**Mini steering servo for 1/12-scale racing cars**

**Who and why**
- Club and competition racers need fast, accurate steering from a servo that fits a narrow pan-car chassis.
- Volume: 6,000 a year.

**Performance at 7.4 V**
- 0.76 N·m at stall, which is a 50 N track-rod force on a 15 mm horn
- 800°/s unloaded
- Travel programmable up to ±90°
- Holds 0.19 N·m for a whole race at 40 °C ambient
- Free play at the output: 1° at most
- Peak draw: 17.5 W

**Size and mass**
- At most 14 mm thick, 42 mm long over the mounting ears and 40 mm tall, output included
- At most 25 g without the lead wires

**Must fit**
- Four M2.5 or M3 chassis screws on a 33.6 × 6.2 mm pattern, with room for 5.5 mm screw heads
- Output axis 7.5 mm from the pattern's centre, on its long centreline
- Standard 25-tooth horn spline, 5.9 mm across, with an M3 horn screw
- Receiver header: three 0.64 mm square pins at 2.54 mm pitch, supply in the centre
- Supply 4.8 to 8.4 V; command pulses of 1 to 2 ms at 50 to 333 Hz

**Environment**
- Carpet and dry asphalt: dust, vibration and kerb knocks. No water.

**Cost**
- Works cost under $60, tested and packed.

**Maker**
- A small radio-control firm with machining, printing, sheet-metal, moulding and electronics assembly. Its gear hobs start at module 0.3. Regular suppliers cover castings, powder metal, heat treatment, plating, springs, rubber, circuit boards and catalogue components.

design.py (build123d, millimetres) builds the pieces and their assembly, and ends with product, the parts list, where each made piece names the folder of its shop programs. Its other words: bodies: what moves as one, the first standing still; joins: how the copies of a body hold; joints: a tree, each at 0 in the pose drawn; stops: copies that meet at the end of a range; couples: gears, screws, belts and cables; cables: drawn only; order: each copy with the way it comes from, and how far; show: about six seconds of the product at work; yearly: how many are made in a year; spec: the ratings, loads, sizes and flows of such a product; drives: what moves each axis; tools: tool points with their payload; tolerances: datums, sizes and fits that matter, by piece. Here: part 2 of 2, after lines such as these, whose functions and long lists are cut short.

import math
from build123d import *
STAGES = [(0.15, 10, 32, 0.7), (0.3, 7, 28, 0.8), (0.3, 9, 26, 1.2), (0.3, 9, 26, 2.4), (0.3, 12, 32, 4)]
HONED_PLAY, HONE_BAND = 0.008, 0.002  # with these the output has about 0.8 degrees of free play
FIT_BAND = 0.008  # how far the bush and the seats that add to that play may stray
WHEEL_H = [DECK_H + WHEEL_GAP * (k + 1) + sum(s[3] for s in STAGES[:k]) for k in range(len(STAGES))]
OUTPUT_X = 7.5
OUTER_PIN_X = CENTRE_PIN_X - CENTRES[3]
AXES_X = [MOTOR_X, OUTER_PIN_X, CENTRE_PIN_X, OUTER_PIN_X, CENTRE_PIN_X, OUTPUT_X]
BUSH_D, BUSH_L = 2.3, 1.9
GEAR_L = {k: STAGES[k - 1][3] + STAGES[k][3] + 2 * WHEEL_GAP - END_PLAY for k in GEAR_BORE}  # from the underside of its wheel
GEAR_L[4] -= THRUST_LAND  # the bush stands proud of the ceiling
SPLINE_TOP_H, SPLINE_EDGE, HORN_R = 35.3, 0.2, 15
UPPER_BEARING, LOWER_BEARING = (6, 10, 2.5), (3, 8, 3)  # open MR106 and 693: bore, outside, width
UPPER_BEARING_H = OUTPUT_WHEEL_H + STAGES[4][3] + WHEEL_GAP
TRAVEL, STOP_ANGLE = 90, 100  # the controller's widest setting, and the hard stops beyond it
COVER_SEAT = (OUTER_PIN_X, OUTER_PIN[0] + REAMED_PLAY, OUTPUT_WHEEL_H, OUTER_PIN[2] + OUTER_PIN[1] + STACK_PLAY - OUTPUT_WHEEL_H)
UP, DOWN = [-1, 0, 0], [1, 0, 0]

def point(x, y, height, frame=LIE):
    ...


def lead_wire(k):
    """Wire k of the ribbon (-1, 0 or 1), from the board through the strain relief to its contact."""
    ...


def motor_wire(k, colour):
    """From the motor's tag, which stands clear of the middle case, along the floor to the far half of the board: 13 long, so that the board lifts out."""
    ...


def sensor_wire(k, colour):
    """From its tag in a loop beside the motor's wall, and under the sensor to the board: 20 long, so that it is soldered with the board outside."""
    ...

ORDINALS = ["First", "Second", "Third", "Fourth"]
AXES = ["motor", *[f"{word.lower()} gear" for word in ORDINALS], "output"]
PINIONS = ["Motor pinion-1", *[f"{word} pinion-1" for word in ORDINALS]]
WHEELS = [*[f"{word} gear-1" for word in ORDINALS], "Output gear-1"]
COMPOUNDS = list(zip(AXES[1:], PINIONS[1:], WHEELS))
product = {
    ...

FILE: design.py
    # These bores and seats set the output's free play; the pinions' are left small, then honed and gauged with their wheels on.
    "tolerances": {
        **{f"{ORDINALS[k - 1]} pinion": {"features": [{"at": [0, 0, GEAR_L[k] / 2], "size": [-HONE_BAND, HONE_BAND]}]} for k in (3, 4)},
        "Pin bush": {"features": [{"at": [0, 0, BUSH_L / 2], "size": [-FIT_BAND, 0]}]},
        "Top cover": {"features": [{"at": [OUTPUT_X, 0, UPPER_BEARING_H + UPPER_BEARING[2] / 2], "size": [-FIT_BAND, FIT_BAND]},
                                   {"at": [OUTER_PIN_X, 0, COVER_SEAT[2] + COVER_SEAT[3] / 2], "size": [-FIT_BAND, 0]}]},
    },
    "joints": [
        {"name": "output", "type": "hinge", "on": "case", "moves": "output", "at": point(OUTPUT_X, 0, UPPER_BEARING_H), "axis": UP, "range": [-TRAVEL, TRAVEL]},
        *[{"name": AXES[k], "type": "hinge", "on": "case", "moves": AXES[k], "at": point(AXES_X[k], 0, WHEEL_H[k]), "axis": UP} for k in range(len(STAGES))],
    ],
    "stops": [{"joint": "output", "at": end, "between": ["Output gear-1", "Middle case-1"]} for end in (-STOP_ANGLE, STOP_ANGLE)],
    "couples": [{"follows": AXES[k], "drive": AXES[k + 1], "ratio": -STAGES[k][2] / STAGES[k][1], "between": [PINIONS[k], WHEELS[k]]}
                for k in reversed(range(len(STAGES)))],
    # The bridge passes 2.35 A at stall: 4.2 mN m. Greased (friction 0.1), teeth and pins pass 66% of that through 285:1, which is 0.79 N m.
    "drives": [{"joint": "output", "by": ["Motor can-1", "Motor shaft-1"], "rated": 0.192, "peak": 0.76, "speed": 800, "brake": False}],
    # The horn is the user's: the load stands where its ball joint would be
    "tools": [{"on": "Output gear-1", "at": point(OUTPUT_X + HORN_R, 0, SPLINE_TOP_H), "payload_kg": 1.3}],
    # Supply rail: 7.4 V (4.8 to 8.4) from the receiver, 2.4 A at stall, by the lead's centre wire and ground wire (0.3 mm2) to J1.
    # Logic rail: 4 V, 10 mA, from regulator U2 on the board, for controller U1 and the potentiometer.
    # Command: 1 to 2 ms pulses at 50 to 333 Hz, by the lead's third wire to J1 and a timer input of U1.
    # Motor: by two wires from J2 and the bridge Q1 to Q4 (6 A and more). U1 switches the low sides itself, and the high sides through gate driver U3 (4.5 to 18 V).
    # U1 chops at 50 kHz between drive and brake, with 250 ns of dead time, holds the current on shunt R1 to 2.35 A, and cuts it back when its sum of I2t puts the winding at 110 C.
    # Supply watch: divider R5, R6 to U1's second converter. A starved U3 turns both high sides on, so U1 holds the low sides off under 4.5 V, until 4.7 V is back; and over 9 V too.
    # Potentiometer: ground, wiper and 4 V by three wires from J3; the wiper goes to an analogue input of U1.
    # There is no holding brake, fan or stop button: U1 stops driving when the pulses end.
    "cables": [
        *[lead_wire(k) for k in (-1, 0, 1)],
        motor_wire(0, "red plastic"), motor_wire(1, "blue plastic"),
        sensor_wire(0, "black plastic"), sensor_wire(1, "yellow plastic"), sensor_wire(2, "red plastic"),
    ],
    "order": [
        {"put": ["Middle case-1"]},
        {"put": ["Lower bearing inner ring-1", "Lower bearing outer ring-1"], "from": UP, "travel": 10},
        # the outer pin is pressed down to an anvil in the motor's pocket, the centre pin to the floor of its seat
        {"put": ["Outer pin-1", "Centre pin-1"], "from": UP, "travel": 12},
        {"group": "motor", "steps": [{"put": ["Motor can-1", "Motor shaft-1"]}, {"put": ["Motor pinion-1"], "from": UP, "travel": 4}]},
        {"put": ["@motor"], "from": DOWN, "travel": 20},
        # once their wheels are on, the third and fourth pinions' bores are honed to suit their pins, and washed
        *[{"group": axis, "steps": [{"put": [small]}, {"put": [large], "from": DOWN, "travel": 4}]} for axis, small, large in COMPOUNDS],
        # each gear's bore, thrust land and teeth are greased as it goes on: PAO lithium grease with MoS2, NLGI 1, 0.1 g in all
        *[{"put": [f"@{axis}"], "from": UP, "travel": 13} for axis, _, _ in COMPOUNDS],
        {"group": "output gear", "steps": [
            {"put": ["Output gear-1"]},
            {"put": ["Upper bearing inner ring-1", "Upper bearing outer ring-1"], "from": UP, "travel": 9}]},
        {"put": ["@output gear"], "from": UP, "travel": 17},
        {"group": "top", "steps": [{"put": ["Top cover-1"]}, {"put": ["Pin bush-1"], "from": DOWN, "travel": 10}]},
        {"put": ["@top"], "from": UP, "travel": 16},
        # the sensor goes in with its three wires on and its shaft set to half resistance, while a jig holds the spline at mid-travel
        {"group": "sensor", "steps": [{"put": ["Potentiometer body-1", "Potentiometer shaft-1"]}, {"put": ["Sensor coupler-1"], "from": UP, "travel": 4}]},
        {"put": ["@sensor"], "from": DOWN, "travel": 14},
        # all eight wires are soldered, and U1 is programmed, with the board outside the case
        {"put": ["Strain relief-1"], "from": DOWN, "travel": 8},
        {"put": ["Control board-1"], "from": DOWN, "travel": 6},
        {"group": "bottom", "steps": [{"put": ["Bottom cover-1"]}, {"put": ["Insulating pad-1"], "from": UP, "travel": 8}]},
        {"put": ["@bottom"], "from": DOWN, "travel": 8},
        {"put": [f"Case screw-{k}" for k in range(1, 5)], "from": DOWN, "travel": 28},
        {"put": ["Plug housing-1", "Socket contact-1", "Socket contact-2", "Socket contact-3"], "from": [0, 0, 1], "travel": 20},
    ],
    "show": [
        {"move": {"output": 60}, "seconds": 1}, {"move": {"output": -60}, "seconds": 1.5}, {"move": {"output": TRAVEL}, "seconds": 1.2},
        {"move": {"output": -TRAVEL}, "seconds": 1.5}, {"move": {"output": 0}, "seconds": 0.8},
    ],
    "spec": {
        "grams": 20,
        "volts": 7.4, "watts": 17.5,
        "loads": [{"joint": "output", "newton_metres": 0.76},
                  {"on": "Output gear-1", "newtons": 50, "way": [0, 0, -1], "at": point(OUTPUT_X, 0, SPLINE_TOP_H)}],  # the track rod at stall
    },
}
